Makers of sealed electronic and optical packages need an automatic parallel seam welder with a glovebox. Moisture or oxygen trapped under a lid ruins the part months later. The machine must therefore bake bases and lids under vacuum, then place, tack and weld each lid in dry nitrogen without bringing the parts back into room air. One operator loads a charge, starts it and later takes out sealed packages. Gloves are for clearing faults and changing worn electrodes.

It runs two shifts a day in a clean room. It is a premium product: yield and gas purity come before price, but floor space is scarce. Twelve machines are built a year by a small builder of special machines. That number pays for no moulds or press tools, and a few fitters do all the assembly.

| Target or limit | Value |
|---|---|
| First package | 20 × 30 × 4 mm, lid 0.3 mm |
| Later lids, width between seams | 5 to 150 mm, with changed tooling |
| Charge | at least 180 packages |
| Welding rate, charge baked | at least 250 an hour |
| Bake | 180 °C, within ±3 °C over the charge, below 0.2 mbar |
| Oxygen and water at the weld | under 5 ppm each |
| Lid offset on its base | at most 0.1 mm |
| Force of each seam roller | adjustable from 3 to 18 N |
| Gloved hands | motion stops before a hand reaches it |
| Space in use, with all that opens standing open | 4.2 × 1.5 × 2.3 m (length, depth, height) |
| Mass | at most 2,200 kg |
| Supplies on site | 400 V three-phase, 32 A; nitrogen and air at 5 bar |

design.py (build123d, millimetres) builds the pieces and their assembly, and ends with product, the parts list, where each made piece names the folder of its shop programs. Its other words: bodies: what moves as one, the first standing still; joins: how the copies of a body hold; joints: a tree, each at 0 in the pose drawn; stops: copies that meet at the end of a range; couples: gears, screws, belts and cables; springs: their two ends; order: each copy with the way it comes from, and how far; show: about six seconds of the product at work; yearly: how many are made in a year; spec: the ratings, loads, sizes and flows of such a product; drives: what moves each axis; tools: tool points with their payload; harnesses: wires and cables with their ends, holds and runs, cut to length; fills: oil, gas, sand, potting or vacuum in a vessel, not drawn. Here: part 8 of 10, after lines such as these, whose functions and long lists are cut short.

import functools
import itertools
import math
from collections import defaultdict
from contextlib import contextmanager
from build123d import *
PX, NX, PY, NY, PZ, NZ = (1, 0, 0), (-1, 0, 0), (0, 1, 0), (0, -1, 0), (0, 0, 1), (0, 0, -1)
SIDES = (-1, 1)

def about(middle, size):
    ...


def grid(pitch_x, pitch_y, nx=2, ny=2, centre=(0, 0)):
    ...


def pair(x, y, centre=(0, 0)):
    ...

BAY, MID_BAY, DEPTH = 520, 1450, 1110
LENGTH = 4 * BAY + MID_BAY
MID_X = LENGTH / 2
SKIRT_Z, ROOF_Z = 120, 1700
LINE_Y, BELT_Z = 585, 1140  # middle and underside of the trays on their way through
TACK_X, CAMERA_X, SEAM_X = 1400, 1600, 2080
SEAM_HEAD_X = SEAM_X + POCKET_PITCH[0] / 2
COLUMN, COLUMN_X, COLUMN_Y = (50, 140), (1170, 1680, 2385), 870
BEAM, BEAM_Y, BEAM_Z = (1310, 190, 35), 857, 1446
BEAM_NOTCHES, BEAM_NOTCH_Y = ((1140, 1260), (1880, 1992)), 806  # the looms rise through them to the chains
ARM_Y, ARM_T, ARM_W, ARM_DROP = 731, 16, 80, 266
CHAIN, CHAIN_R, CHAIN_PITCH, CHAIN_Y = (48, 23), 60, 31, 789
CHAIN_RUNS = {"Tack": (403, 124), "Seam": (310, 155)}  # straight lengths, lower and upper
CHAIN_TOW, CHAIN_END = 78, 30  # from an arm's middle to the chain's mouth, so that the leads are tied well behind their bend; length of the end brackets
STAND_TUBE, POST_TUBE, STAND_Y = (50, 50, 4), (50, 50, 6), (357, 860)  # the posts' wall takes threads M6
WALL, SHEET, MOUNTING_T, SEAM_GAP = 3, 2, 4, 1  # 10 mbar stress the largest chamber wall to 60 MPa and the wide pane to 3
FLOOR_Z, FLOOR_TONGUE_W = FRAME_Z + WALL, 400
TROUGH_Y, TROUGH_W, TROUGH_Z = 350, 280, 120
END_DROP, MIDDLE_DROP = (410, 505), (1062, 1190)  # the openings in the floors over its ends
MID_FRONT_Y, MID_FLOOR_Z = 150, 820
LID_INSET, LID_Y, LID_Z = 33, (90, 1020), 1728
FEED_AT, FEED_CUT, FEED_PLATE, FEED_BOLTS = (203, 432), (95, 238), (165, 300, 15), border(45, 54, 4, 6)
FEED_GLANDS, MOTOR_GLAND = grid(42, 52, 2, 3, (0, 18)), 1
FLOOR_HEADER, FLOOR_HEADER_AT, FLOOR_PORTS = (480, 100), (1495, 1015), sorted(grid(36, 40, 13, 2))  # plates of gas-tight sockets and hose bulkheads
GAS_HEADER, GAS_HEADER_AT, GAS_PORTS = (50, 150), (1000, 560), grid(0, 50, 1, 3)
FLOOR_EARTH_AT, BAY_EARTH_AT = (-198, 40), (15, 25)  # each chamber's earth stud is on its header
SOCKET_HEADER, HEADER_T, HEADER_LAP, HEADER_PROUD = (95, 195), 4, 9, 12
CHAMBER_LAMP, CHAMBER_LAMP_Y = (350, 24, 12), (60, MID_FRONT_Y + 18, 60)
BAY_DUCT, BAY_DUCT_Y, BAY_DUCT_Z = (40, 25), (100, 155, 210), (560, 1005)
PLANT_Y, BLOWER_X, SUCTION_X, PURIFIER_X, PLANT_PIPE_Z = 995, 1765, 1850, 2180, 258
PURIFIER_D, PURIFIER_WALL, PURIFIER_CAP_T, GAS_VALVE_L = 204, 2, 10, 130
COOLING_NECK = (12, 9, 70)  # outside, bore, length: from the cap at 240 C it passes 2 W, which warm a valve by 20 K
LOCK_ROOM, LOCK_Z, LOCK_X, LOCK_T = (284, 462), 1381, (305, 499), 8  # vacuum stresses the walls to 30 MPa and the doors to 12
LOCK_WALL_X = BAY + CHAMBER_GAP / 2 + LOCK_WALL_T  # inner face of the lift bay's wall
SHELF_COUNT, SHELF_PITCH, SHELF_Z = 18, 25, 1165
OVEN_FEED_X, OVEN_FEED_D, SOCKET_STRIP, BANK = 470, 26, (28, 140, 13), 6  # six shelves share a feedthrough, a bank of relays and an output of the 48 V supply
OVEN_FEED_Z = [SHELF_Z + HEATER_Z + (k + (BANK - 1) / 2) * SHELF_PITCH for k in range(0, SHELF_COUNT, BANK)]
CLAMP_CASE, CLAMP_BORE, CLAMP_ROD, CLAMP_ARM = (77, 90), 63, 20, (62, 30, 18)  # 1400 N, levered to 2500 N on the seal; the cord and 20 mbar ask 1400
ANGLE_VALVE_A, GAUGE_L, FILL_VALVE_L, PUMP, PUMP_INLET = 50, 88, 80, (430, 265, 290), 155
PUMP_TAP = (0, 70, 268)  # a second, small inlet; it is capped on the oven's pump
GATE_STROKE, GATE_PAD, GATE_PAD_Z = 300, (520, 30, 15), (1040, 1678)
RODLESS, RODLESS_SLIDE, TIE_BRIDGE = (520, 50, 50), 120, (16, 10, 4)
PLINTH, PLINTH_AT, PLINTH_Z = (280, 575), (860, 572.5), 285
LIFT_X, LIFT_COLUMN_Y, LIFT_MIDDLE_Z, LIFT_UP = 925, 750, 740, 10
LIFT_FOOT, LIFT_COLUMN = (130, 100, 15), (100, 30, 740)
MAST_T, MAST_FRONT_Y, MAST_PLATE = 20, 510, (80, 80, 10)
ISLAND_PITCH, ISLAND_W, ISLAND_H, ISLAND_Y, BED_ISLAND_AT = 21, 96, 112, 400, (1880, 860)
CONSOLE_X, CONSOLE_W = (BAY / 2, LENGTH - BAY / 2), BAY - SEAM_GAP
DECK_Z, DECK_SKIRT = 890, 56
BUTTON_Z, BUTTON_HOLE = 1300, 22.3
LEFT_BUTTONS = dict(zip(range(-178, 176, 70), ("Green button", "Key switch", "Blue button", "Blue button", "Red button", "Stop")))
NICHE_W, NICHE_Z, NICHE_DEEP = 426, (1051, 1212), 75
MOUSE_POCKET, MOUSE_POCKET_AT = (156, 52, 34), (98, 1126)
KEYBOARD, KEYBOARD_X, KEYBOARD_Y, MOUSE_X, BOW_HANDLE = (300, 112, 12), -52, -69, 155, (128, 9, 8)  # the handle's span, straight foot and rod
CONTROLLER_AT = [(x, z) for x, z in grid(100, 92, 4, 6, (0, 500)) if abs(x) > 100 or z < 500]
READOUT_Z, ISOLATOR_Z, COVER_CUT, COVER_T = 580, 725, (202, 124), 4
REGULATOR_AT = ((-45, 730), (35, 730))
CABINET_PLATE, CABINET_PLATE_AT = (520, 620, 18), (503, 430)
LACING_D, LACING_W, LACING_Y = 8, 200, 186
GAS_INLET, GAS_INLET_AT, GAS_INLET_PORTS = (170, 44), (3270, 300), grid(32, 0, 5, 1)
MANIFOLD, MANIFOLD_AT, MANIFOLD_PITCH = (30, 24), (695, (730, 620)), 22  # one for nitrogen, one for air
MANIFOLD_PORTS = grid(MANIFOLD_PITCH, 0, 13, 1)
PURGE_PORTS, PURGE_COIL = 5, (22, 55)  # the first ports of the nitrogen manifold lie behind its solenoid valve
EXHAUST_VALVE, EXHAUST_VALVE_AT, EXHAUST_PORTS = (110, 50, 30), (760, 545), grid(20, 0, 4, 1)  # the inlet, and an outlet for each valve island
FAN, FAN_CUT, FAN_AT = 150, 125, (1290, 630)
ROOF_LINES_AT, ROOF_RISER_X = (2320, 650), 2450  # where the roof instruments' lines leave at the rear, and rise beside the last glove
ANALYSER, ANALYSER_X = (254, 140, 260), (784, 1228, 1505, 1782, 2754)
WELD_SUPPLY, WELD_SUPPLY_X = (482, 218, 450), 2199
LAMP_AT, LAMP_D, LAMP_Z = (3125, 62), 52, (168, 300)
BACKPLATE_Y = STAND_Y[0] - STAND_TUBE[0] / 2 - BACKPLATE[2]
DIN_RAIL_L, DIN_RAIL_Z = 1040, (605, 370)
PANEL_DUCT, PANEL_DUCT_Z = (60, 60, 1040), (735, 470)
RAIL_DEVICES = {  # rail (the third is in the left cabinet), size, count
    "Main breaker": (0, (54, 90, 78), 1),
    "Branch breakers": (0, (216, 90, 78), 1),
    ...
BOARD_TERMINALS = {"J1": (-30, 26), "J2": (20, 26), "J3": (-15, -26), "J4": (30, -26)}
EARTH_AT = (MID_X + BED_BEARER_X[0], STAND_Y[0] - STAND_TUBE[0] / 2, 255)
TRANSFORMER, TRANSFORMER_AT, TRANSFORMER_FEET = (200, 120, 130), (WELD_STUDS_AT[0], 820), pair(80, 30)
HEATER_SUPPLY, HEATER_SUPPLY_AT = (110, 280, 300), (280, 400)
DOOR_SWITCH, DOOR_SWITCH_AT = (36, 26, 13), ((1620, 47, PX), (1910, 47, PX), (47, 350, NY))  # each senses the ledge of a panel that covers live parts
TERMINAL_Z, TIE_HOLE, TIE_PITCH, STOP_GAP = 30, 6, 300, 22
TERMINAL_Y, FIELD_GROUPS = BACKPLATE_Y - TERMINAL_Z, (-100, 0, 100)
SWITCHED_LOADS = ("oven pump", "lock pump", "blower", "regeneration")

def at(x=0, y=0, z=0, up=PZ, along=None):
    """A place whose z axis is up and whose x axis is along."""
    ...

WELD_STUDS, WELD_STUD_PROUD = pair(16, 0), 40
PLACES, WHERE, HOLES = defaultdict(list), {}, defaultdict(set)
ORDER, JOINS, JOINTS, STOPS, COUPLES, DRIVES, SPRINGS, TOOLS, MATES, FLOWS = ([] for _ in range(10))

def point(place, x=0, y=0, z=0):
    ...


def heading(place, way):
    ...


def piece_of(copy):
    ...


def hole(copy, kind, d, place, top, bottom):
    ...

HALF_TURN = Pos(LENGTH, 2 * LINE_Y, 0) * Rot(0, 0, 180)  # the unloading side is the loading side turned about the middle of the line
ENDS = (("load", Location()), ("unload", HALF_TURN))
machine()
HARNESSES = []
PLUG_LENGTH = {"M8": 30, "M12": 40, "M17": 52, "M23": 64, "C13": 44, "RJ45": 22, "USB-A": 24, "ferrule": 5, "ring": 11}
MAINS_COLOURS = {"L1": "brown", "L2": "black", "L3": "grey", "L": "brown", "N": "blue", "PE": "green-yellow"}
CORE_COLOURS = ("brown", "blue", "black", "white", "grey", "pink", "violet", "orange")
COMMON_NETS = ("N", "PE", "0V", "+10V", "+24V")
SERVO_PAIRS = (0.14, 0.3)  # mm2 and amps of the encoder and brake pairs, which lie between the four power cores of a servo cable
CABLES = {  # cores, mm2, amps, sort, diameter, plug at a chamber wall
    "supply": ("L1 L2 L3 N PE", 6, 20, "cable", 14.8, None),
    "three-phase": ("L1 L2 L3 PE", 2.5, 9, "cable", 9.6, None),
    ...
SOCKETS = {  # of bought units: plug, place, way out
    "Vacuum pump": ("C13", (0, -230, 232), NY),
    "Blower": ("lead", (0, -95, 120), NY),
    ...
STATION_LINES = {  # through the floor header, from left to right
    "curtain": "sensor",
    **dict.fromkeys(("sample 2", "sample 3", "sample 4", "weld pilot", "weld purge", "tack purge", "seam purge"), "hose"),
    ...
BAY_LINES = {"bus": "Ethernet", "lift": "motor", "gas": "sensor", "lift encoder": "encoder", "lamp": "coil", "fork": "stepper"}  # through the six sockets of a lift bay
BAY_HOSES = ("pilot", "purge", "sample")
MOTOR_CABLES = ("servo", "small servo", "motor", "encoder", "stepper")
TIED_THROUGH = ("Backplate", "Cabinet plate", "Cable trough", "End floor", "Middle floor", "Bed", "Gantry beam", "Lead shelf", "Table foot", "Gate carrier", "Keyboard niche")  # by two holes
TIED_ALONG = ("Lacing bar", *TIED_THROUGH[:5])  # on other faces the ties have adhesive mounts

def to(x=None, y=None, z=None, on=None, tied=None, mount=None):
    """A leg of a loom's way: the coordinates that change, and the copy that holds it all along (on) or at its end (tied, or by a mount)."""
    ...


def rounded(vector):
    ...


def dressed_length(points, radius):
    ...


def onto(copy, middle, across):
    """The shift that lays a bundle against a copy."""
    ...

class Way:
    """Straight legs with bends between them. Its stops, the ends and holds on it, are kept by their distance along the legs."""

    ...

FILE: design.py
class Loom:
    """A harness: tied trunks, and free branches and loops. Ends are given in the coordinates of their piece, ways in those of frame; an end's pins are taken in turn."""

    def __init__(self, name, after, frame=Location(), bend=60, cover="spiral"):
        self.frame, self.bend, self.cover, self.ways, self.loops, self.nodes, self.strands, self.pins = frame, bend, cover, [], [], {}, [], defaultdict(list)
        self.ends, self.holds, self.runs, self.wires, self.cables = {}, {}, [], [], []
        HARNESSES.append({"name": name, "after": after, "ends": self.ends, "holds": self.holds, "runs": self.runs, "wires": self.wires, "cables": self.cables})

    def __enter__(self):
        return self

    def __exit__(self, fault, *_):
        if not fault:
            self.trim()
            self.seat(self.bundles())
            self.runs += [self.trunk_run(way) for way in self.ways if len(way.stops) > 1] + [self.free_run(*loop) for loop in self.loops]

    def trim(self):
        """Trunks end at their last branch."""
        for way in reversed(self.ways):
            taken = {*self.ends, *(stop for loop in self.loops for stop in loop[:2]), *(stop for other in self.ways if other is not way for stop in other.stops.values())}
            used = [distance for distance, stop in way.stops.items() if stop in taken]
            for distance in [distance for distance in way.stops if not min(used) <= distance <= max(used)]:
                del self.holds[way.stops.pop(distance)]

    def bundles(self):
        """The size of the thickest bundle at each end and hold."""
        links = [link[:2] for link in (*self.loops, *(stretch for way in self.ways for stretch in way.stretches()))]
        to_root, across = {links[0][0]: set()}, defaultdict(float)
        while grow := [(a, b, link) for link in links for a, b in (link, link[::-1]) if a in to_root and b not in to_root]:
            to_root.update({b: to_root[a] | {link} for a, b, link in grow})
        for link in links:
            sizes = [d for a, b, d in self.strands if (link in to_root[a]) != (link in to_root[b])]
            for node in link:
                across[node] = max(across[node], math.hypot(*sizes) * (1.2 if len(sizes) > 1 else 1))
        return across

    def seat(self, across):
        """Lays each held leg against its copy, and gives the ties their holes."""
        for way in self.ways:
            for leg, (on, *_) in way.held.items():
                stops = [stop for distance, stop in sorted(way.stops.items()) if on and way.marks[leg] <= distance <= way.marks[leg + 1] and stop in self.holds and distance]
                for stop in stops:
                    shift = onto(on, self.nodes[stop][0], across[stop])
                    self.nodes[stop] = self.nodes[stop][0] + shift, self.nodes[stop][1]
                    for corner in [leg] * (stop == stops[0]) + [leg + 1] * (stop == stops[-1]) if shift.length > 0.1 else ():
                        way.points[corner] = way.points[corner] + (self.nodes[stop][0] - way.points[corner]).project_to_line(shift)
        for name, hold in self.holds.items():
            if copy := hold.get("tie") or hold.get("on"):
                self.nodes[name] = self.nodes[name][0] + onto(copy, self.nodes[name][0], across[name]), self.nodes[name][1]
            hold["at"], hold["along"] = map(rounded, self.nodes[name])
            for side in SIDES * (piece_of(hold.get("tie", "")) in TIED_THROUGH):
                middle = [round(v) for v in hold["at"]]
                hole(hold["tie"], "clear", TIE_HOLE, Location(Plane(middle, hold["along"], heading(WHERE[hold["tie"]], PZ))) * Pos(0, side * TIE_HOLE), 60, -60)

    def trunk_run(self, way):
        via = [way.stops[min(way.stops)]]
        for a, b, corners in way.stretches():
            points = [way.points[k] for k in corners]
            via += [round(dressed_length([self.nodes[a][0], *points, self.nodes[b][0]], way.bend)), *map(rounded, points), b]
        return {"via": via, **way.how}

    def free_run(self, a, b, length, points, how):
        """Without a length it is an easy curve."""
        if not length:
            (p, u), (q, v) = self.nodes[a], self.nodes[b]
            u, v = (way if node in self.ends or way.dot(chord) >= 0 else -way for node, way, chord in ((a, u, q - p), (b, v, p - q)))
            reach = (q - p).length / (3 * math.cos(math.radians(u.get_angle(q - p) + v.get_angle(p - q)) / 4) ** 2)
            length = math.ceil(1.02 * Edge.make_bezier(p, p + u * reach, q + v * reach, q).length)
        return {"via": [a, length, *(point(self.frame, *p) for p in points), b], **how}

    # ---- Ends
    def end(self, copy, by, middle, out, row=None, **more):
        name, place = f"X{len(self.ends) + 1}", WHERE[copy]
        end = self.ends[name] = {"on": copy, "by": by, "at": point(place, *middle), "out": heading(place, out), "row": heading(place, row or (PY if out in (PX, NX) else PX)), **more}
        self.nodes[name] = Vector(end["at"]) + Vector(end["out"]) * PLUG_LENGTH.get(by.split()[0], 0), Vector(end["out"])
        return name

    def unit(self, copy):
        return self.end(copy, *SOCKETS[piece_of(copy)])

    def fitting(self, copy, middle, out):
        return self.end(copy, "fitting", middle, out)

    def terminals(self, copy, side, x=0, pitch=5):
        """On the upper (1) or lower (-1) side of a rail device."""
        return self.end(copy, "ferrule", (x, side * RAIL_DEVICES[piece_of(copy)][1][1] / 2, TERMINAL_Z), (0, side, 0), pitch=pitch)

    def board(self, ref):
        x, y = BOARD_TERMINALS[ref]
        name = self.end("Head board-1", "ferrule", (x, y + math.copysign(5, y), 6), PY if y > 0 else NY)
        self.ends[name] = {"board": "Head board-1", "ref": ref, "out": self.ends[name]["out"]}
        return name

    def port(self, line, side):
        """Where a line meets a chamber's wall, outside (1) or inside (-1)."""
        end, _, use = line.partition(" ")
        if line in STATION_LINES:
            copy, middle = "Floor header-1", (*FLOOR_PORTS[list(STATION_LINES).index(line)], side * HEADER_PROUD)
        elif use in BAY_HOSES:
            copy, middle = f"Gas header-{1 + (end == 'unload')}", (*GAS_PORTS[BAY_HOSES.index(use)], side * HEADER_PROUD)
        elif end == "unload":
            copy, middle = "Socket header-1", (*FEED_GLANDS[list(BAY_LINES).index(use)], side * HEADER_PROUD)
        else:
            glands = [copy for copy in WHERE if piece_of(copy) in ("Feedthrough", "Motor feedthrough")]
            copy, middle, side = glands[list(BAY_LINES).index(use)], (0, 0, 1 - side * 29), -side
        if kind_of(line) == "hose":
            return self.fitting(copy, middle, (0, 0, side))
        return self.end(copy, CABLES[kind_of(line)][5], middle, (0, 0, side), keyed="numbered sleeves", amps=5)

    # ---- Ways
    def hold(self, middle, along, tied=None, on=None):
        """A tie round a copy or on its face, or a loose breakout."""
        name = f"H{len(self.holds) + 1}"
        self.holds[name], self.nodes[name] = {"tie": tied} if tied else {"by": "tape" if "bar" in on else "glue", "on": on} if on else {}, (middle, along)
        return name

    def anchor(self, copy, middle, along):
        return self.hold(Vector(point(self.frame, *middle)), Vector(heading(self.frame, along)), copy)

    def breakout(self, p, lead, ways=None):
        """The stop from which a branch goes to p: on the nearest leg, so far before it."""
        way, leg = min(((way, leg) for way in ways or self.ways for leg in range(len(way.ways))), key=lambda on: (on[0].place(on[1], on[0].abreast(on[1], p)) - p).length)
        distance = way.abreast(leg, p, -lead)
        if lead and (ties := [stop for stop, name in way.stops.items() if abs(stop - distance) < STOP_GAP and self.holds.get(name)]):
            distance = way.abreast(leg, way.place(leg, ties[0]), math.copysign(STOP_GAP, distance - ties[0]))
        distance = min((stop for stop in way.stops if abs(stop - distance) < STOP_GAP - 1), key=lambda stop: abs(stop - distance), default=distance)
        if distance not in way.stops:
            way.stops[distance] = self.hold(way.place(leg, distance), way.ways[leg])
        return way.stops[distance]

    def way(self, start, *legs, end=None, back=False, bend=None, frame=None, **how):
        """Lays a trunk from an end, a hold or a point. From a point on an earlier trunk it branches off (back: against that trunk's direction)."""
        bend, frame, first = bend or self.bend, frame or self.frame, start if isinstance(start, str) else None
        points = [self.nodes[start][0] if first else Vector(point(frame, *start))]
        if self.ways and not first:
            first = self.breakout(points[0], -bend if back else bend)
            points = [self.nodes[first][0], *points][:1 + ((self.nodes[first][0] - points[0]).length > 1)]
        held = {}
        for goal, *holders in legs:
            corner = Vector(point(frame, *(now if new is None else new for now, new in zip(point(frame.inverse(), *points[-1]), goal))))
            if (corner - points[-1]).length > 1:
                held[len(points) - 1] = holders
                points.append(corner)
        if end:
            mouth, out = self.nodes[end]
            ahead = mouth + out * max((points[-1] - mouth).dot(out), bend / 2)
            points += [ahead, mouth] if (ahead - points[-1]).length > 1 else [mouth]
        way = Way(points, bend, held, {"cover": self.cover, **how})
        way.stops = {distance: node for distance, node in ((0, first), (way.marks[-1], end)) if node}
        for leg, (on, tied, mount) in held.items():
            a, b = way.straight(leg)
            gaps = math.ceil((b - a - 100) / TIE_PITCH)
            for distance in [b] if tied or mount else [] if not on else [a + k * (b - a) / gaps for k in range(gaps + 1)] if gaps > 0 else [(a + b) / 2]:
                if all(abs(distance - stop) > STOP_GAP for stop in way.stops):
                    way.stops[distance] = self.hold(way.place(leg, distance), way.ways[leg], on if on and piece_of(on) in TIED_ALONG else tied, on or mount)
        self.ways.append(way)
        return way

    def drop(self, end, way=None, back=False, **how):
        """A branch from the nearest trunk to an end; gives the end."""
        mouth, out = self.nodes[end]
        return self.loop(self.breakout(mouth + out * 30, -self.bend if back else self.bend, way and [way]), end, **how)

    def loop(self, a, b, length=None, *points, **how):
        """A free length between two ends or holds; gives the second."""
        self.loops.append((a, b, length, points, how))
        return b

    # ---- What it carries
    def pin(self, end, net, shared=False):
        if not (shared and net in self.pins[end]):
            self.pins[end].append(net)
        return str(self.pins[end].index(net) + 1 if shared else len(self.pins[end]))

    def wire(self, a, b, nets, size, amps, colour=None, shared=False):
        """Single wires; in a daisy chain two share a twin ferrule."""
        for net in nets:
            tint = colour or MAINS_COLOURS.get(net.split()[-1], "white" if net == "0V" else "violet")
            self.wires.append([net, f"{a}.{self.pin(a, net, shared)}", f"{b}.{self.pin(b, net, shared)}", f"{size} {tint}", amps * (net != "PE")])
            self.strands.append((a, b, 1 + 1.5 * math.sqrt(float(size.split()[0]))))

    def lead(self, a, b, kind, d, **more):
        self.cables.append({"kind": kind, "d": d, "from": a, "to": b, **more})
        self.strands.append((a, b, d))

    def cores(self, a, b, nets, mm2, amps, sort, d, shared=False):
        cores = [[net, self.pin(a, net, shared), self.pin(b, net, shared), MAINS_COLOURS.get(net.split()[-1], CORE_COLOURS[k % 8]), amps * (net != "PE")] for k, net in enumerate(nets)]
        build = f"{len(nets)}x{mm2}"
        if "servo" in sort:
            build = f"4x{mm2} + {len(nets) - 4}x{SERVO_PAIRS[0]}"
            cores[4:] = [[*core[:3], f"{core[3]} {SERVO_PAIRS[0]} mm2", SERVO_PAIRS[1]] for core in cores[4:]]
        self.lead(a, b, f"{build} {sort}", d, cores=cores) if nets else self.lead(a, b, sort, d)

    def cable(self, a, b, kind, circuit="", shared=False):
        self.cores(a, b, nets_of(circuit, CABLES[kind][0]), *CABLES[kind][1:5], shared)

    def hose(self, a, b, d=6):
        self.lead(a, b, f"PU hose {d}x{max(d - 2, 2.5)}", d)

    def tube(self, a, b, d=6):
        """For dry gas: annealed 316L tube on compression fittings, bent by hand. It is laid like a hose"""
        self.lead(a, b, f"annealed 316L tube, laid as hose {d}x{d - 1}", d)


def nets_of(circuit, cores):
    return [core if core in COMMON_NETS else f"{circuit} {core}" for core in cores.split()]


def kind_of(line):
    return STATION_LINES.get(line) or BAY_LINES.get(line.partition(" ")[2], "hose")


def last_stop(way):
    return way.stops[max(way.stops)]


def driver(name):
    return next(entry["by"][0] for entry in DRIVES if entry["joint"] == name)


# ---- Cabinets
WALL_LINES = [*STATION_LINES, *(f"{end} {use}" for end, _ in ENDS for use in BAY_LINES)]
ON_FLOOR, IN_TROUGH, UNDER_RAILS = FLOOR_Z + 15, TROUGH_Z + 17, 702  # heights of the trunks
LEFT_LANE, RIGHT_LANE = dict(control=250, power=405, gas=455), dict(control=660, power=735, gas=815)
PLATE_X = (CABINET_PLATE_AT[0] - 15, LENGTH - CABINET_PLATE_AT[0] + 17)
TROUGH_ENDS = (CABINET_PLATE_AT[0] + 60, MIDDLE_DROP[0] + 10)
CONSOLE_RISER, VALVE_PORT, PHASES = (BAY - 12, 92), ((0, -14, 32), NY), "L1 L2 L3"
NECKED_PORT, RELIEF_PORT = ((0, -14, COOLING_NECK[2] + 32), NY), ((0, -9.5, COOLING_NECK[2] + 20), NY)
RISING_PATCH_LEAD = 400  # from the lower rail to the upper: it stays clear of the service panel
SHELF_AMPS = 5.2
WELD_AMPS = (26, 146)  # r.m.s. over the 12 s of a package: two tacks of 1 kA for 4 ms, and 200 seam pulses of 800 A for 2 ms


def left_trough():
    """The legs from the middle cabinet's floor to the foot of the left cabinet's plate."""
    return to(x=MIDDLE_DROP[1] - 20), to(x=TROUGH_ENDS[1], z=IN_TROUGH), to(x=PLATE_X[0], on="Cable trough-1")


def right_trough():
    return to(x=LENGTH - MIDDLE_DROP[1] + 20), to(x=LENGTH - TROUGH_ENDS[1], z=IN_TROUGH), to(x=PLATE_X[1], on="Cable trough-2")

def panel_wiring():
    """Single wires in the two ducts, which a tied loop joins at the left."""
    with Loom("Panel", "Head board-1", bend=40) as loom:
        left, right = about(MID_X, PANEL_DUCT[2])
        link = loom.way((left, TERMINAL_Y, PANEL_DUCT_Z[0]), to(x=left - 55), to(y=BACKPLATE_Y - 11, z=660), to(z=555, on="Backplate-1"), to(y=TERMINAL_Y, z=PANEL_DUCT_Z[1]), to(x=left), dressed=True)
        mouths = [loom.breakout(Vector(left, TERMINAL_Y, z), 0, [link]) for z in PANEL_DUCT_Z]
        ducts = [loom.way(mouth, to(x=right), cover=None, **{"in": f"Panel duct-{k + 1}"}) for k, mouth in enumerate(mouths)]

        def from_duct(end):
            mouth = loom.nodes[end][0]
            k = int(mouth.Z < DIN_RAIL_Z[0])
            hole(f"Panel duct-{k + 1}", "clear", 26, at(mouth.X - 5, TERMINAL_Y, PANEL_DUCT_Z[k]), 0, mouth.Z - PANEL_DUCT_Z[k])  # fingers broken out
            return loom.loop(loom.breakout(mouth, 22, [ducts[k]]), end, cover="ties")

        def clamps(*where, **how):
            return from_duct(loom.terminals(*where, **how))

        feed, plant, roof = (clamps("Terminal row-1", 1, x, 6) for x in FIELD_GROUPS)
        main_in, main_out = (clamps("Main breaker-1", side, pitch=18) for side in (1, -1))
        comb, three_phase, single_phase = clamps("Branch breakers-1", 1, -80, 18), clamps("Branch breakers-1", -1, -54, 12), clamps("Branch breakers-1", -1, 54, 12)
        (weld_in, weld_out), (drives_in, drives_out), (oven_in, oven_out) = ([clamps(f"Contactor-{k}", side, pitch=8) for side in (1, -1)] for k in (1, 2, 3))
        supply_in, supply_out = (clamps("Power supply-1", side, pitch=6) for side in (1, -1))
        relays, fuses, safety, plc = (clamps(f"{device}-1", 1, pitch=pitch) for device, pitch in (("Load relays", 5), ("Fuse terminals", 5), ("Safety relay", 3.5), ("Controller", 5)))
        loom.wire(feed, main_in, nets_of("switched", PHASES), "6 mm2", 20)
        loom.wire(main_out, comb, nets_of("bus", PHASES), "6 mm2", 20)
        loom.wire(three_phase, weld_in, nets_of("weld branch", PHASES), "2.5 mm2", 9)
        loom.wire(weld_out, roof, nets_of("weld", PHASES), "2.5 mm2", 9)
        loom.wire(three_phase, oven_in, nets_of("oven branch", PHASES), "1.5 mm2", 7.5)
        loom.wire(oven_out, feed, nets_of("oven", PHASES), "1.5 mm2", 7.5)
        for load, circuit, amps in ((feed, "panel", 0.5), (roof, "roof", 0.5), (drives_in, "drive branch", 6), (supply_in, "supply", 2.5), (relays, "vacuum", 3.2), (relays, "plant", 3.2)):
            loom.wire(single_phase, load, [f"{circuit} L"], "1.5 mm2", amps)
        loom.wire(plant, supply_in, ["N", "PE"], "1.5 mm2", 2.5)
        for load in SWITCHED_LOADS:
            loom.wire(relays, feed if load == "oven pump" else plant, [f"{load} L"], "1.5 mm2", 2.2)
            loom.wire(plc, relays, [f"{load} on"], "0.5 mm2", 0.03)
        loom.wire(supply_out, fuses, ["+24V bus", "0V"], "4 mm2", 18.5)
        loom.wire(fuses, relays, ["0V"], "0.5 mm2", 0.1)
        amplifier, steppers = from_duct(loom.board("J1")), [clamps(f"Stepper drive-{k}", -1) for k in (1, 2)]
        for load, amps in ((safety, 1), (plc, 4), (amplifier, 0.1), *((stepper, 4) for stepper in steppers)):
            loom.wire(fuses, load, ["+24V", "0V"], "1 mm2", amps)
        for stepper in steppers:
            loom.wire(safety, stepper, ["torque off 1", "torque off 2"], "0.5 mm2", 0.02, shared=True)
        for k, coil in enumerate((weld_out, drives_out, oven_out)):
            loom.wire(safety, coil, [f"contactor {k + 1}", "0V"], "0.5 mm2", 0.2)
        loom.wire(plc, safety, ["reset", "safe"], "0.5 mm2", 0.01)
        loom.wire(safety, plc, ["clamp valve supply"], "0.5 mm2", 0.1)
        for k, link in enumerate(itertools.pairwise((safety, weld_in, drives_in, oven_in, safety)), 1):  # the mirror contacts in series: a welded pole bars the reset
            loom.wire(*link, [f"feedback {k}"], "0.5 mm2", 0.01)
        loom.wire(plc, roof, nets_of("trigger", CABLES["contacts"][0]), "0.5 mm2", 0.05)
        loom.wire(from_duct(loom.board("J2")), plc, ["left force", "right force", "weld volts"], "0.5 mm2", 0.01)
        for k in (1, 2, 3):
            servo = clamps(f"Servo drive-{k}", -1, pitch=6)
            loom.wire(drives_out, servo, ["drive L"], "1.5 mm2", 2)
            loom.wire(plant, servo, ["N", "PE"], "1.5 mm2", 2)
        logic = [clamps(f"Servo drive-{k}", 1) for k in (1, 2, 3)]
        for source, nets, size, amps in ((fuses, ["+24V servo", "0V"], "1 mm2", 2.5), (safety, ["safe stop 1", "safe stop 2"], "0.5 mm2", 0.06)):
            for link in itertools.pairwise((source, *logic)):
                loom.wire(*link, nets, size, amps, shared=True)
    with Loom("Earth", "Weld transformer-1") as loom:
        lug = loom.end("Stand post-1", "ring M6", point(WHERE["Stand post-1"].inverse(), *EARTH_AT), PX, NY)
        loom.wire(loom.loop(lug, loom.terminals("Terminal row-1", -1, -135)), lug, ["PE"], "6 mm2", 0)


def drive_bus():
    """Patch leads from the controller along the fronts of the drives."""
    chain = ["Controller-1", *(f"{piece}-{k + 1}" for piece in ("Servo drive", "Stepper drive") for k in range(RAIL_DEVICES[piece][2]))]
    for k, copies in enumerate(zip(chain, chain[1:])):
        with Loom(f"Drive bus {k + 1}", "Head board-1") as loom:
            ends = [loom.end(copy, "RJ45", (x, 0, RAIL_DEVICES[piece_of(copy)][1][2]), PZ, keyed="marked in and out") for copy, x in zip(copies, (12, -12))]
            loom.loop(*ends, None if k else RISING_PATCH_LEAD)
            loom.cable(*ends, "Ethernet")


def keyboard_lead():
    """Over the edge of the mouse pocket and through the hole behind it."""
    with Loom("Keyboard", "@right flap unit") as loom:
        x, z = CONSOLE_X[1] + MOUSE_POCKET_AT[0], MOUSE_POCKET_AT[1]
        board, plug = loom.end("Keyboard-1", "lead", (110, KEYBOARD[1] / 2, 4), PY), loom.end("Monitor case-2", "USB-A", (MOUSE_POCKET_AT[0], -105, -52), NZ)
        behind = loom.hold(Vector(x, NICHE_DEEP + SHEET + 2, NICHE_Z[1] - 10), Vector(PZ), "Keyboard niche-2")
        loom.loop(board, behind, 270, (x - 30, 32, 1110), (x - 5, 42, 1172), (x, 62, z), (x, 95, z + 5))
        loom.lead(board, loom.loop(behind, plug), "USB cable", 3, amps=0.1)


def mains_lead():
    with Loom("Mains", "Cable inlet-1", bend=85, cover=None) as loom:
        outside, x = loom.end("Cable inlet-1", "open", (0, 26, 10), NZ), CONSOLE_X[0] - LACING_W / 2
        isolator = loom.end("Isolator body-1", "ferrule", (-16, 0, -70), NZ, PY, pitch=11)
        loom.way(outside, to(x=x), to(y=900, z=FLOOR_Z + 8), to(y=LACING_Y + 12, on="End floor-1"), to(z=560, on="Lacing bar-1"), to(x=x + 84, y=260, z=650), to(z=ISOLATOR_Z), end=isolator)
        loom.cable(outside, isolator, "supply", "mains")


def oven_power():
    """From the isolator to the terminal row, and back to the heaters' supply, the instruments and the oven's pump."""
    with Loom("Oven power", "Cable inlet-1", bend=65) as loom:
        row, y = loom.terminals("Terminal row-1", -1, FIELD_GROUPS[0] + 20), LEFT_LANE["power"]
        riser = loom.way(row, to(z=ON_FLOOR), to(y=y), *left_trough(), to(z=260), to(z=480, on="Cabinet plate-1"))
        loom.cable(row, loom.drop(loom.end("Heater supply-1", "ferrule", (HEATER_SUPPLY[0] / 2, 0, HEATER_SUPPLY[2] - 55), PX, pitch=8), riser), "three-phase", "oven")
        loom.cable(row, loom.drop(loom.unit("Vacuum pump-1"), riser), "mains", "oven pump")
        isolator, x = loom.end("Isolator body-1", "ferrule", (16, 0, -70), NZ, PY, pitch=11), CONSOLE_X[0] + LACING_W / 2
        front = loom.way((PLATE_X[0], y, 350), to(x=x, y=LACING_Y + 13, z=420), to(z=560, on="Lacing bar-1"), to(x=x - 84, y=260, z=650), to(z=ISOLATOR_Z), end=isolator)
        loom.cable(isolator, row, "supply", "switched")
        loom.cable(row, loom.drop(loom.end("Vacuum readout-1", "ferrule", (25, -30, -110), NZ, pitch=6), front), "cord", "panel")


def heater_banks():
    """48 V to each bank of relays."""
    for k, (y, _) in enumerate(grid(-110, 0, 3, 1), 1):
        with Loom(f"Bank {k}", "Cable inlet-1") as loom:
            output = loom.end("Heater supply-1", "ferrule", (HEATER_SUPPLY[0] / 2, y, HEATER_SUPPLY[2] - 15), PX, pitch=12)
            relays = loom.loop(output, loom.terminals(f"Heater relays-{k}", -1, pitch=12))
            for pole, colour in (("+48V", "red"), ("return", "black")):
                loom.wire(output, relays, [f"bank {k} {pole}"], "10 mm2 flex", BANK * SHELF_AMPS, colour)


def heater_wiring():
    """Each controller reads its shelf's thermocouple and switches its relay; their supply and their bus loop on from the readout."""
    with Loom("Heating", "Isolator body-1", bend=50) as loom:
        y, top, (left, right) = 297, 810, about(CONSOLE_X[0], LACING_W)
        riser = loom.way((left, LACING_Y - 13, 300), to(z=top, on="Lacing bar-1"), to(x=440), to(y=y), to(z=950), to(x=BAY - 15, y=y - 60, z=1050), to(z=OVEN_FEED_Z[-1], on="Lock wall-1"))
        spine = loom.way((right, LACING_Y - 13, top), to(z=300, on="Lacing bar-1"), back=True, bend=30)
        banks = loom.way((440, y, top), to(x=PLATE_X[0], y=y + 70), to(y=600, on="Cabinet plate-1"))
        before, controllers = loom.drop(loom.end("Vacuum readout-1", "ferrule", (-25, 30, -110), NZ, pitch=6), riser, True), {}
        for k, (u, _) in sorted(enumerate(CONTROLLER_AT), key=lambda entry: entry[1]):
            controllers[k] = loom.drop(loom.end(f"Temperature controller-{k + 1}", "ferrule", (0, 12, -84), NZ, pitch=5), spine if u > 0 else riser, u < 0, cover="sleeve")
            loom.wire(before, controllers[k], ["panel L", "N"], "0.75 mm2", 0.5, shared=True)
            loom.wire(before, controllers[k], ["RS485 +", "RS485 -"], "0.25 mm2", 0.02, shared=True)
            before = controllers[k]
        for bank in range(SHELF_COUNT // BANK):
            plug = loom.drop(loom.end(f"Oven feedthrough-{bank + 1}", "M23 25", (0, 0, 30), PZ, keyed="coded inserts"), riser, cover="sleeve")
            relays = loom.drop(loom.terminals(f"Heater relays-{bank + 1}", 1), banks, cover="sleeve")
            shelves = range(bank * BANK, (bank + 1) * BANK)
            loom.cores(relays, plug, [*(net for k in shelves for net in nets_of(f"shelf {k + 1}", "+ -")), "PE"], 1, SHELF_AMPS, "silicone cable", 11.6)
            for k in shelves:
                loom.cores(controllers[k], plug, nets_of(f"shelf {k + 1}", "K+ K-"), 0.22, 0, "thermocouple cable", 2.4)
                loom.wire(controllers[k], relays, nets_of(f"relay {k + 1}", "+ -"), "0.25 mm2", 0.02)


def plant_power():
    """Blower, purifier, the exit lock's pump, the weld transformer and the chambers' earths; cords and sample hoses go on up the rear wall to the roof."""
    with Loom("Plant and roof", "Cabinet fan-1", bend=65) as loom:
        y, (x, z), roof_z = RIGHT_LANE["power"], ROOF_LINES_AT, LID_Z + 14
        plant, roof = (loom.terminals("Terminal row-1", -1, u, 5) for u in FIELD_GROUPS[1:])
        pump = loom.unit("Vacuum pump-2")
        floor = loom.way(plant, to(z=ON_FLOOR), to(y=y, on="Middle floor-1"), to(x=2200, on="Middle floor-1"), *right_trough(), to(z=330, tied="Cabinet plate-2"), to(x=3160, y=y, z=440), end=pump)
        loom.way((MID_X - 355, 520, ON_FLOOR), to(x=MID_X - 255, y=420), to(y=TERMINAL_Y), end=roof, back=True)
        loom.cable(plant, pump, "mains", "lock pump")
        loom.cable(plant, loom.drop(loom.unit("Blower-1"), floor), "mains", "blower")
        riser = loom.way((2150, y, ON_FLOOR), to(x=2265, y=STAND_Y[1], z=380), to(z=z - 90, on="Stand post-4"), to(y=STAND_Y[1] + 60, z=z), to(x=x, y=1000), to(y=DEPTH + 16), to(x=ROOF_RISER_X, z=MID_FLOOR_Z + 20),
                         to(z=roof_z + 30, on="Middle rear wall-1"), to(x=x, y=LID_Y[1] - 90, z=roof_z), to(y=680, on="Wide roof lid-1"), to(x=1990, on="Wide roof lid-1"), to(x=1900, y=520), to(x=ANALYSER_X[1], on="Wide roof lid-1"), to(x=ANALYSER_X[0]))
        loom.way((x, 800, roof_z), to(x=2600), to(y=520, on="Tall roof lid-2"), to(x=ANALYSER_X[-1]))
        loom.cable(plant, loom.drop(loom.unit("Purifier heater-1"), riser), "hot mains", "regeneration")
        mains, primary, trigger = (loom.drop(loom.end("Weld supply-1", plug, (u, 70, -WELD_SUPPLY[2]), NZ)) for plug, u in (("M23 6", 0), ("M17 4", -90), ("M12 4", -180)))
        loom.cable(roof, mains, "three-phase", "weld")
        loom.cable(roof, trigger, "contacts", "trigger")
        loom.cable(primary, loom.loop(loom.breakout(Vector(2265, STAND_Y[1], z - 120), 0, [riser]), loom.end("Weld transformer-1", "lead", (80, -10, TRANSFORMER[2]), PZ)), "primary", "primary")
        samples, tap_z = [loom.port(line, 1) for line in ("load sample", "sample 2", "sample 3", "sample 4", "unload sample")], GAS_HEADER_AT[1] + GAS_PORTS[-1][1]
        taps = loom.way((1520, y, ON_FLOOR), to(x=1400, y=STAND_Y[1]), to(x=1256, on="Middle floor-1"), to(z=690, on="Stand post-3"), to(x=1300, y=930), back=True, bend=35)
        for tap in samples[1:4]:
            loom.drop(tap, taps, True)
        left = loom.way((1256, STAND_Y[1], tap_z - 60), to(y=930, z=tap_z), to(y=GAS_HEADER_AT[0]), end=samples[0], bend=35)
        right = loom.way((2200, y, ON_FLOOR), to(x=2300, y=560, z=300), to(x=2487, y=480, z=tap_z), to(y=300, on="Unload tunnel wall-1"), to(x=2420, y=240), end=samples[-1], bend=35)
        for header, stud, out, way in (("Gas header-1", BAY_EARTH_AT, PX, left), ("Floor header-1", FLOOR_EARTH_AT, PY, taps), ("Gas header-2", BAY_EARTH_AT, PX, right)):
            loom.wire(plant, loom.drop(loom.end(header, "ring M6", (*stud, HEADER_T), out, PZ), way), ["PE"], "4 mm2 flex", 0)
        for k, tap in enumerate(samples, 1):
            loom.cable(roof, loom.drop(loom.unit(f"Analyser case-{k}")), "cord", "roof")
            loom.tube(tap, loom.drop(loom.fitting(f"Analyser case-{k}", (-20, 50, -ANALYSER[2]), NZ)), 4)


def lock_riser(loom, k, start, x, y, *legs):
    """Up through the deck and along the lift bay's wall to a lock's valves, with a branch under the lock to its door clamp."""
    wall, frame, face = f"Lock wall-{k + 1}", ENDS[k][1], BAY - 6
    riser = loom.way(start, *legs, to(x=x, y=y), to(z=DECK_Z + 70), to(x=face, y=y + 95, z=1080), to(z=LOCK_Z, on=wall), frame=frame, bend=35)
    z = DECK_Z + 950 - y
    return riser, loom.way((x, y, DECK_Z + 45), to(x=face + 4, y=y - 130, z=z), to(y=y - 470, on=wall), to(z=z + 260, on=wall), to(x=400), frame=frame, bend=35)


def console_controls(loom, k, plc, safety, fuses, switch):
    """Buttons, stop and computer of a console, and the valves, gauge and clamp of the lock behind it."""
    hand, side, (end, frame) = ("left", "right")[k], SIDES[k], ENDS[k]
    for copy in WHERE:
        if piece_of(copy) in (*LEFT_BUTTONS.values(), "Stop guard") and (point(WHERE[copy])[0] - MID_X) * side > MID_BAY / 2:
            stop = piece_of(copy) == "Stop guard"
            loom.cable(safety if stop else plc, loom.drop(loom.unit(copy)), "contacts" if stop else "sensor", copy.lower())
    loom.cable(fuses, loom.drop(loom.end(f"Monitor case-{k + 1}", "ferrule", (-side * 30, -105, -52), NZ)), "24 V")
    loom.cable(next(switch), loom.drop(loom.end(f"Monitor case-{k + 1}", "RJ45", (-side * 80, -105, -52), NZ)), "Ethernet")
    riser, branch = lock_riser(loom, k, (CONSOLE_RISER[0], point(frame, 0, CONSOLE_RISER[1])[1], DECK_Z - 35), 475, 845, to(y=LINE_Y + 180 * (1 + k), on=f"Deck-{k + 1}"))
    for piece, kind, way in (("Pump valve", "coil", riser), ("Fill valve", "coil", riser), ("Vacuum gauge", "sensor", riser), ("Door clamp case", "sensor", branch)):
        loom.cable(plc, loom.drop(loom.unit(f"{piece}-{k + 1}"), way), kind, f"{end} {piece.lower()}")
    loom.cable(safety, loom.drop(loom.unit(f"Lock door switch-{k + 1}"), branch), "sensor", f"{end} door switch")


def control_wiring():
    """All 24 V, sensor and bus cables outside the chambers."""
    with Loom("Control", "Cabinet fan-1") as loom:
        x, y = CONSOLE_RISER
        root, floor = loom.anchor("Middle floor-1", (MID_X + 15, LEFT_LANE["control"], ON_FLOOR), PX), "Middle floor-1"
        left = loom.way(root, to(x=1300, on=floor), *left_trough(), to(z=330), to(y=160), to(x=x, y=y), to(z=NICHE_Z[1] - 15, on="Left console-1"), to(x=x - 110, y=NICHE_DEEP + 10), to(x=80, on="Keyboard niche-1"))
        right = loom.way(root, to(x=2255, on=floor), to(y=RIGHT_LANE["control"], on=floor), *right_trough(), to(z=540), to(y=450, on="Cabinet plate-2"), to(x=LENGTH - x, y=y), to(z=NICHE_Z[1] - 15, on="Right console-1"),
                         to(x=LENGTH - x + 110, y=NICHE_DEEP + 10), to(x=LENGTH - 140, on="Keyboard niche-2"))
        plc = [loom.drop(loom.end("Controller-1", "ferrule", (u, -50, 18), NY, pitch=2.5), right, u < 80) for u in (-90, 90, 0)]
        safety, fuses = loom.drop(loom.terminals("Safety relay-1", -1, pitch=3.5), left, True), loom.drop(loom.terminals("Fuse terminals-1", -1), left, True)
        switch = (loom.drop(loom.end("Controller-1", "RJ45", (u, -50, 46), NY, keyed="numbered sleeves"), right, True) for u, _ in grid(18, 0, 7, 1))
        for k in range(2):
            console_controls(loom, k, plc[k], safety, fuses, switch)
            loom.cable(safety, loom.drop(loom.unit(f"Door switch-{k + 1}")), "sensor", f"panel switch {k + 1}")
        guard = loom.unit("Door switch-3")
        loom.way((PLATE_X[0], 180, 330), to(x=440, y=150, z=290), to(z=FLOOR_Z + 3), to(x=120, on="End floor-1"), to(y=290, on="End floor-1"), to(y=DOOR_SWITCH_AT[2][1], z=loom.nodes[guard][0].Z), end=guard, bend=25, cover=None)
        loom.cable(safety, guard, "sensor", "panel switch 3")
        lamp = loom.unit("Lamp post-1")
        loom.way((LENGTH - x, y, NICHE_Z[1]), to(x=LENGTH - x - 6, y=LAMP_AT[1], z=BUTTON_Z), to(z=ROOF_Z - 55, on="Right console-1"), end=lamp, bend=30)
        loom.cable(plc[1], lamp, "tower", "lamp")
        readout = loom.end("Vacuum readout-1", "ferrule", (25, 30, -110), NZ)
        loom.way((x, y, 560), to(x=460, y=165, z=READOUT_Z + 30), to(x=320), end=readout, bend=25)
        for circuit in ("oven vacuum", "RS485"):
            loom.cable(plc[0], readout, "pair", circuit)
        cells = loom.drop(loom.board("J3"), right)
        loom.cable(loom.drop(loom.board("J4"), right), loom.drop(loom.end("Weld transformer-1", "lead", (70, -TRANSFORMER[1] / 2, 100), NY), right), "pair", "weld sense")
        rear = loom.way((1675, LEFT_LANE["control"], ON_FLOOR), to(y=BACKPLATE_Y + 50), to(y=BACKPLATE_Y + 18, z=420), to(z=UNDER_RAILS, on="Backplate-1"), to(y=STAND_Y[1], mount="Stand rail-2"))
        plant = loom.way((1675, STAND_Y[1] - 60, UNDER_RAILS), to(x=1800, y=STAND_Y[1], z=UNDER_RAILS + 8), to(x=2230, on="Stand rail-2"), to(x=2270, y=905), to(x=2350), to(z=400), to(x=2420, z=320), bend=40)
        bays = {"load": loom.way((1180, LEFT_LANE["control"], ON_FLOOR), to(x=1160, y=170, z=290), to(z=520), bend=40), "unload": plant}
        for line in WALL_LINES:
            if (kind := kind_of(line)) not in ("hose", *MOTOR_CABLES) and line != "curtain":
                source = next(switch) if kind == "Ethernet" else {"bridge": cells, "24 V": fuses}.get(kind, plc[2])
                loom.cable(source, loom.drop(loom.port(line, 1), bays.get(line.split()[0], rear)), kind, line)
        low = loom.unit("Gas valve-1")
        loom.cable(plc[2], loom.loop(loom.breakout(Vector(loom.nodes[low][0].X, STAND_Y[1], UNDER_RAILS), -loom.bend, [plant]), low), "coil", "gas valve-1")
        for copy in ("Gas valve-2", "Regeneration valve-1", "Regeneration valve-2", "Regeneration valve-3", "Vent valve-1"):
            loom.cable(plc[2], loom.drop(loom.unit(copy), plant), "coil", copy.lower())
        fan = loom.unit("Cabinet fan-1")
        behind = loom.way((1675, STAND_Y[1] - 60, UNDER_RAILS), to(x=1600, y=STAND_Y[1], z=FAN_AT[1]), to(x=1450, y=1067), end=fan)
        loom.cable(fuses, fan, "24 V")
        loom.cable(safety, loom.drop(loom.unit("Stop guard-3"), behind), "contacts", "rear stop")
        loom.cable(safety, loom.loop(loom.breakout(Vector(1500, 1000, FAN_AT[1]), 0, [behind]), loom.port("curtain", 1)), "sensor", "curtain")
        purge = loom.unit("Nitrogen manifold-1")
        coil = loom.nodes[purge][0]
        loom.way((PLATE_X[1], 480, 540), to(z=coil.Z - 50, on="Cabinet plate-2"), to(x=coil.X, y=530, z=coil.Z), end=purge, bend=30, cover=None)
        loom.cable(plc[1], purge, "coil", "purge valve")
        loom.cable(safety, loom.drop(loom.unit("Safety exhaust valve-1"), right), "two coils", "exhaust valve")


def motor_wiring():
    """From the drives to the chambers' walls."""
    with Loom("Motors", "Cabinet fan-1", bend=70) as loom:
        y, z = 205, PANEL_DUCT_Z[0] - 10
        front = loom.way((1165, y + 30, 380), to(z=z), to(x=1300, y=y), to(x=2390), to(y=STAND_Y[0] - 45, z=UNDER_RAILS), to(x=2338, y=500), to(y=STAND_Y[1], mount="Stand post-4"), to(y=900), to(x=2365, y=1000), to(z=380), bend=45)
        rear = loom.way((1480, y, z), to(x=1480, y=y + 20, z=MID_FLOOR_Z - 32), to(y=500), to(y=700, z=UNDER_RAILS - 2), to(y=STAND_Y[1], mount="Stand rail-2"), back=True, bend=55)
        outputs = {piece: [(f"{piece}-{k + 1}", (u, 0.275 * h, d - 18)) for k in range(count) for u, _ in grid(w / axes, 0, axes, 1)]
                   for piece, axes in (("Servo drive", 3), ("Stepper drive", 4)) for _, (w, h, d), count in [RAIL_DEVICES[piece]]}
        channels = {}
        for line in WALL_LINES:
            if (kind := kind_of(line)) in MOTOR_CABLES:
                axis = line.removesuffix(" encoder")
                if axis not in channels:
                    copy, middle = outputs["Stepper drive" if kind == "stepper" else "Servo drive"].pop(0)
                    channels[axis] = loom.drop(loom.end(copy, "ferrule", middle, PY, PZ, pitch=3.5), front)
                loom.cable(channels[axis], loom.drop(loom.port(line, 1), rear if line in STATION_LINES else front, line in ("load lift", "load lift encoder", "load fork")), kind, line)


def gas_lines():
    """Nitrogen and air pass a regulator and a manifold each; nitrogen and forming gas go on through the flowmeters."""
    with Loom("Gas", "Cabinet fan-1", bend=55) as loom:
        y, x, middle = RIGHT_LANE["gas"], PLATE_X[1] + 75, sum(MANIFOLD_AT[1]) / 2
        root = loom.anchor("Cabinet plate-2", (PLATE_X[1], y, 400), PZ)
        row = [to(x=leg, mount="Lacing bar-2") for leg in about(CONSOLE_X[1], LACING_W)]
        bar = loom.way(root, to(z=450), to(x=x, y=y + 100, z=560), to(z=middle), to(y=LACING_Y - 16), to(z=325), *row)
        loom.way((x, LACING_Y - 16, 550), *row)
        heads = loom.way((x, 260, middle), to(x=CONSOLE_X[1] + 30, z=REGULATOR_AT[0][1]))
        back = loom.way((x, y + 100, 560), to(x=3180, y=1000, z=GAS_INLET_AT[1] + 60), to(x=GAS_INLET_AT[0] + 40))
        main = loom.way(root, to(z=IN_TROUGH), to(x=LENGTH - TROUGH_ENDS[1], on="Cable trough-2"), to(x=2385), to(z=330), to(x=2305, z=450), to(z=745, on="Stand post-4"), to(x=1180, on="Stand rail-2"),
                        to(z=ON_FLOOR), to(y=560, on="Middle floor-1"), to(x=1140, y=LEFT_LANE["gas"]), to(x=TROUGH_ENDS[1], z=IN_TROUGH - 5), to(x=PLATE_X[0] + 5, on="Cable trough-1"), to(z=300), to(y=665, on="Cabinet plate-1"),
                        to(z=800, on="Cabinet plate-1"))
        inlets = [loom.drop(loom.fitting("Gas inlet-1", (u, 0, -14), NZ), back) for u, _ in GAS_INLET_PORTS]
        nitrogen, air = ([(copy, (u, 0, MANIFOLD[1]), PZ) for u, _ in MANIFOLD_PORTS] for copy in ("Nitrogen manifold-1", "Manifold-1"))
        purge, nitrogen = nitrogen[:PURGE_PORTS], nitrogen[PURGE_PORTS:]

        def tap(manifold):
            return loom.drop(loom.fitting(*manifold.pop(0)), bar)

        for k, (manifold, line) in enumerate(((nitrogen, loom.tube), (air, loom.hose))):
            before, behind = (loom.drop(loom.fitting(f"Regulator-{k + 1}", (0, v, -55), NZ), heads) for v in (-10, 10))
            line(inlets[k], before, 8)
            line(behind, tap(manifold), 8)
        right_bay = loom.way((2385, y, 290), to(x=2440, y=700, z=400), to(x=2483, y=600), to(y=330, on="Unload tunnel wall-1"), to(x=2410, y=240, z=480), bend=40)
        header = loom.way((1480, y, 745), to(x=1380, z=690), to(y=930), bend=40)
        purifier = loom.way((2305, y, 520), to(x=2350, y=STAND_Y[1] - 20, z=560), to(y=915, z=520), to(z=280), bend=25)
        pilots = loom.way((2305, y, 690), to(x=SUCTION_X + 30, y=y - 10), bend=30)
        nearest = {"load": main, "unload": right_bay}
        loads = [loom.drop(loom.port(f"{place} purge", 1), nearest.get(place, header)) for place in ("load", "tack", "weld", "seam", "unload")]
        feed, *outlets = (loom.drop(loom.fitting("Safety exhaust valve-1", (u, 0, EXHAUST_VALVE[2]), PZ), bar) for u, _ in EXHAUST_PORTS)
        loom.tube(tap(nitrogen), feed)
        for place, outlet in zip(("load", "weld", "unload"), outlets):
            loom.tube(outlet, loom.drop(loom.port(f"{place} pilot", 1), nearest.get(place, header)))
        for k, start in enumerate((last_stop(main), point(HALF_TURN, x, 2 * LINE_Y - 800, middle))):
            riser, branch = lock_riser(loom, k, start, 450, 800, to(z=845) if k == 0 else to(x=450, z=780))
            loads.append(loom.drop(loom.fitting(f"Fill valve-{k + 1}", *VALVE_PORT), riser))
            loom.hose(tap(air), loom.drop(loom.fitting(f"Pump valve-{k + 1}", (0, 95, ANGLE_VALVE_A + 21.5), PZ), riser), 4)
            loom.hose(tap(air), loom.drop(loom.fitting(f"Door clamp case-{k + 1}", (25, -CLAMP_CASE[0] / 2, -45), NY), branch), 4)
            loom.hose(tap(air), loom.drop(loom.fitting(f"Gas valve-{k + 1}", (0, -100, GAS_VALVE_L / 2 - 20), NY), pilots), 4)
        forming, spent = (loom.drop(loom.fitting(f"Regeneration valve-{k}", *NECKED_PORT), purifier) for k in (1, 2))
        loom.tube(spent, inlets[3])
        loom.tube(loom.drop(loom.fitting("Purifier relief valve-1", *RELIEF_PORT), pilots), inlets[4])
        loom.tube(loom.drop(loom.fitting("Regeneration valve-3", *NECKED_PORT), pilots), loom.drop(loom.fitting("Vacuum pump-2", PUMP_TAP, PZ), bar), 8)
        for k, load in enumerate([*loads, forming]):
            low, high = (loom.drop(loom.fitting(f"Flowmeter-{k + 1}", (0, v, -22), NZ)) for _, v in pair(0, 80))
            loom.tube(inlets[2] if load == forming else tap(purge or nitrogen), low)
            loom.tube(high, load)


def weld_leads():
    for (x, _), pole in zip(WELD_STUDS, "+-"):
        with Loom(f"Weld lead {pole}", "Cabinet fan-1", bend=80, cover=None) as loom:
            low = loom.end("Weld transformer-1", "ring M8", (x, 0, TRANSFORMER[2] + 15), PY, PZ)
            high = loom.end("Weld feedthrough-1", "ring M8", (x, 0, WELD_STUD_PROUD), PY, PZ)
            loom.way(low, to(y=925), to(z=MID_FLOOR_Z - WELD_STUD_PROUD), end=high)
            loom.wire(low, high, [f"weld {pole}"], "50 mm2 flex silicone", sum(WELD_AMPS), "black")


# ---- Chambers
def island_ports(loom, copy, valves, way):
    """The two outlets of each valve in turn."""
    for _, y in grid(0, ISLAND_PITCH, 1, valves):
        for z in (75, 97):
            yield loom.drop(loom.fitting(copy, (-ISLAND_W / 2, y, z), NX), way)


def cylinder_lines(loom, outlets, inputs, copy, near, out, *places):
    """Two hoses and the lead of the reed switches, from a hold near the cylinder."""
    for middle in places[:2]:
        loom.hose(next(outlets), loom.loop(near, loom.fitting(copy, middle, out)), 4)
    for middle in places[2:]:
        loom.cable(inputs, loom.loop(near, loom.end(copy, "lead", middle, out)), "sensor", copy.lower())


def bay_wiring(k):
    (end, frame), n = ENDS[k], k + 1
    with Loom(f"{end.title()} bay", "Bay duct-3", frame, bend=40) as loom:
        wall, plinth, island, x = f"{end.title()} tunnel wall-1", f"Lift plinth-{n}", f"Valve island-{n}", 780
        trunk = loom.way((900, FEED_AT[0], 580), to(z=PLINTH_Z + 12), to(x=x), to(y=PLINTH_AT[1] - PLINTH[1] / 2 + 15), to(y=590, on=plinth), to(x=982, on=plinth), to(y=670), to(y=LIFT_COLUMN_Y + 15, z=380), to(z=480, mount=f"Lift column-{n}"))
        ports = {use: loom.drop(loom.port(f"{end} {use}", -1), trunk, True) for use in BAY_LINES}
        motor = loom.loop(loom.breakout(Vector(point(frame, x, 540, PLINTH_Z)), 0), loom.unit(f"Lift stage rail-{n}"))
        for use in ("lift", "lift encoder"):
            loom.cable(ports[use], motor, BAY_LINES[use], f"{end} {use}")
        bus, inputs = (loom.drop(loom.end(island, by, (-25, y, 35), NX, pitch=3.5), trunk) for by, y in (("M12 8", -25), ("ferrule", 20)))
        loom.cable(ports["bus"], bus, "Ethernet")
        pilot = loom.port(f"{end} pilot", -1)
        loom.way(last_stop(trunk), to(z=510), to(y=900), end=pilot, bend=25)
        loom.hose(pilot, loom.drop(loom.fitting(island, (0, 2 * ISLAND_PITCH, 35), PY), trunk))
        # The fork's cable hangs in a loop between the column and the mast.
        fork, mast, mast_x = loom.unit(f"Fork stage rail-{n}"), f"Mast-{n}", LIFT_X + MAST_T / 2 + 4
        crook = loom.way(last_stop(trunk), to(z=700, on=f"Lift column-{n}"), to(y=LIFT_COLUMN_Y + 85, z=820), to(z=960), to(y=LIFT_COLUMN_Y + 10), to(z=890, tied=f"Lift column-{n}"), bend=30, cover=None)
        hole(f"Lift column-{n}", "clear", 4, frame * at(LIFT_X + LIFT_COLUMN[0] / 2 - 4.5, LIFT_COLUMN_Y, 890, PY), LIFT_COLUMN[1], 0)
        foot = loom.loop(last_stop(crook), loom.anchor(mast, (mast_x, MAST_FRONT_Y + 20, 660), PZ), 640, (980, LIFT_COLUMN_Y + 10, 640), (960, 645, 530))
        loom.way(foot, to(z=1000, on=mast), to(x=1005, y=LINE_Y, z=1050), end=fork, bend=30, cover=None)
        loom.cable(ports["fork"], fork, "stepper", f"{end} fork")
        # The gate's hoses roll in a loop along its slide.
        gate_x, slide, outlets = 600, f"Gate slide case-{n}", island_ports(loom, island, 4, trunk)
        riser = loom.way((x, 520, PLINTH_Z + 12), to(x=LOCK_WALL_X + 9, y=400), to(z=960, on=f"Lock wall-{n}"), to(x=gate_x, y=420, z=GATE_PAD_Z[0]), to(y=540, mount=slide), to(y=LINE_Y + GATE_STROKE / 2, tied=slide))
        cylinder_lines(loom, outlets, inputs, slide, loom.breakout(Vector(point(frame, LOCK_WALL_X, 400, 900)), 0, [riser]), NX, *((-RODLESS[0] / 2, v, w) for v, w in ((-12, 12), (12, 12), (0, 32))))
        moving = loom.loop(last_stop(riser), loom.anchor(f"Gate carrier-{n}", (577, LINE_Y + GATE_STROKE, 1205), NY), 450, (gate_x, 900, GATE_PAD_Z[0]), (gate_x, 985, 1125))
        carrier = loom.way(moving, to(y=790), to(x=575, z=1310), to(y=840, z=1380), to(z=1420, tied=f"Gate carrier-{n}"), bend=25)
        for j, z in enumerate((1300, 1420)):
            cylinder_lines(loom, outlets, inputs, f"Gate cylinder case-{2 * k + j + 1}", loom.breakout(Vector(point(frame, 580, 800, z)), 0, [carrier]), NX, *((-32, 0, w) for w in (8, 26, 17)[:2 + j]))
        sensor, lamp = loom.unit(f"Gas sensor-{2 * k + 1}"), loom.unit(f"Chamber lamp-{2 * k + 1}")
        if end == "load":
            front = loom.way((900, FEED_AT[0], 600), to(x=1030, y=90, z=700), to(z=ROOF_Z - 9, on=wall), to(y=CHAMBER_LAMP_Y[0], x=990), end=lamp, back=True, bend=25, cover="braid")
        else:
            x, y = LENGTH - LOCK_WALL_X - 12, BAY_DUCT_Y[0]
            front = loom.way(point(frame, 970, 590, PLINTH_Z + 12), to(x=2510, y=540), to(y=380, z=FLOOR_Z + 6), to(y=y, on="Tall floor-2"), to(x=x - 35, on="Tall floor-2"), to(z=BAY_DUCT_Z[0]), to(x=x - 18, z=BAY_DUCT_Z[0] + 50),
                             to(z=BAY_DUCT_Z[1], on="Bay duct-1"), to(x=x + 7, z=1080), to(z=ROOF_Z - 9, on="Lock wall-2"), to(y=CHAMBER_LAMP_Y[2], x=2960), end=lamp, frame=Location(), bend=25)
        loom.cable(ports["gas"], loom.drop(sensor, front), "sensor", f"{end} gas")
        loom.cable(ports["lamp"], lamp, "coil", f"{end} lamp")


def up_to_arm(loom, k, start, *legs, aside, **how):
    """Up a column and through the drag chain of the tack (0) or the seam arm (1), so far beside its middle; then on round the head's motor. Gives the riser and that last way."""
    name, x, y, z = ("Tack", "Seam")[k], (CAMERA_X, SEAM_HEAD_X)[k], CHAIN_Y + aside, BEAM_Z + CHAIN[1] / 2 - 2
    lower, upper = CHAIN_RUNS[name]
    mouth, column = x + CHAIN_TOW + upper - lower - 12, f"Gantry column-{k + 1}"
    top = (to(z=BEAM_Z - BEAM[2] - 12, on=column), to(x=BEAM_NOTCHES[1][0] + 20, y=y, on="Gantry beam-1"), to(x=BEAM_NOTCHES[1][1] - 17, z=z)) if k else (to(z=z, on=column),)
    riser = loom.way(start, *legs, to(x=COLUMN_X[k] + 1.5 * aside, z=1050), *top, to(x=mouth, y=y, tied="Gantry beam-1"), **how)
    arm = loom.anchor(f"Lead shelf-{k + 1}", (x - 28, y, z + 2 * CHAIN_R), PX)
    loom.loop(last_stop(riser), arm, round(lower + upper + CHAIN_TOW + 40 + math.pi * CHAIN_R), chain=True)
    return riser, loom.way(arm, to(x=x - 82 - aside), to(y=ARM_Y - 70 - 1.5 * aside, z=1529), to(x=x + (32, 0)[k], tied=f"Lead shelf-{k + 1}"), bend=45)
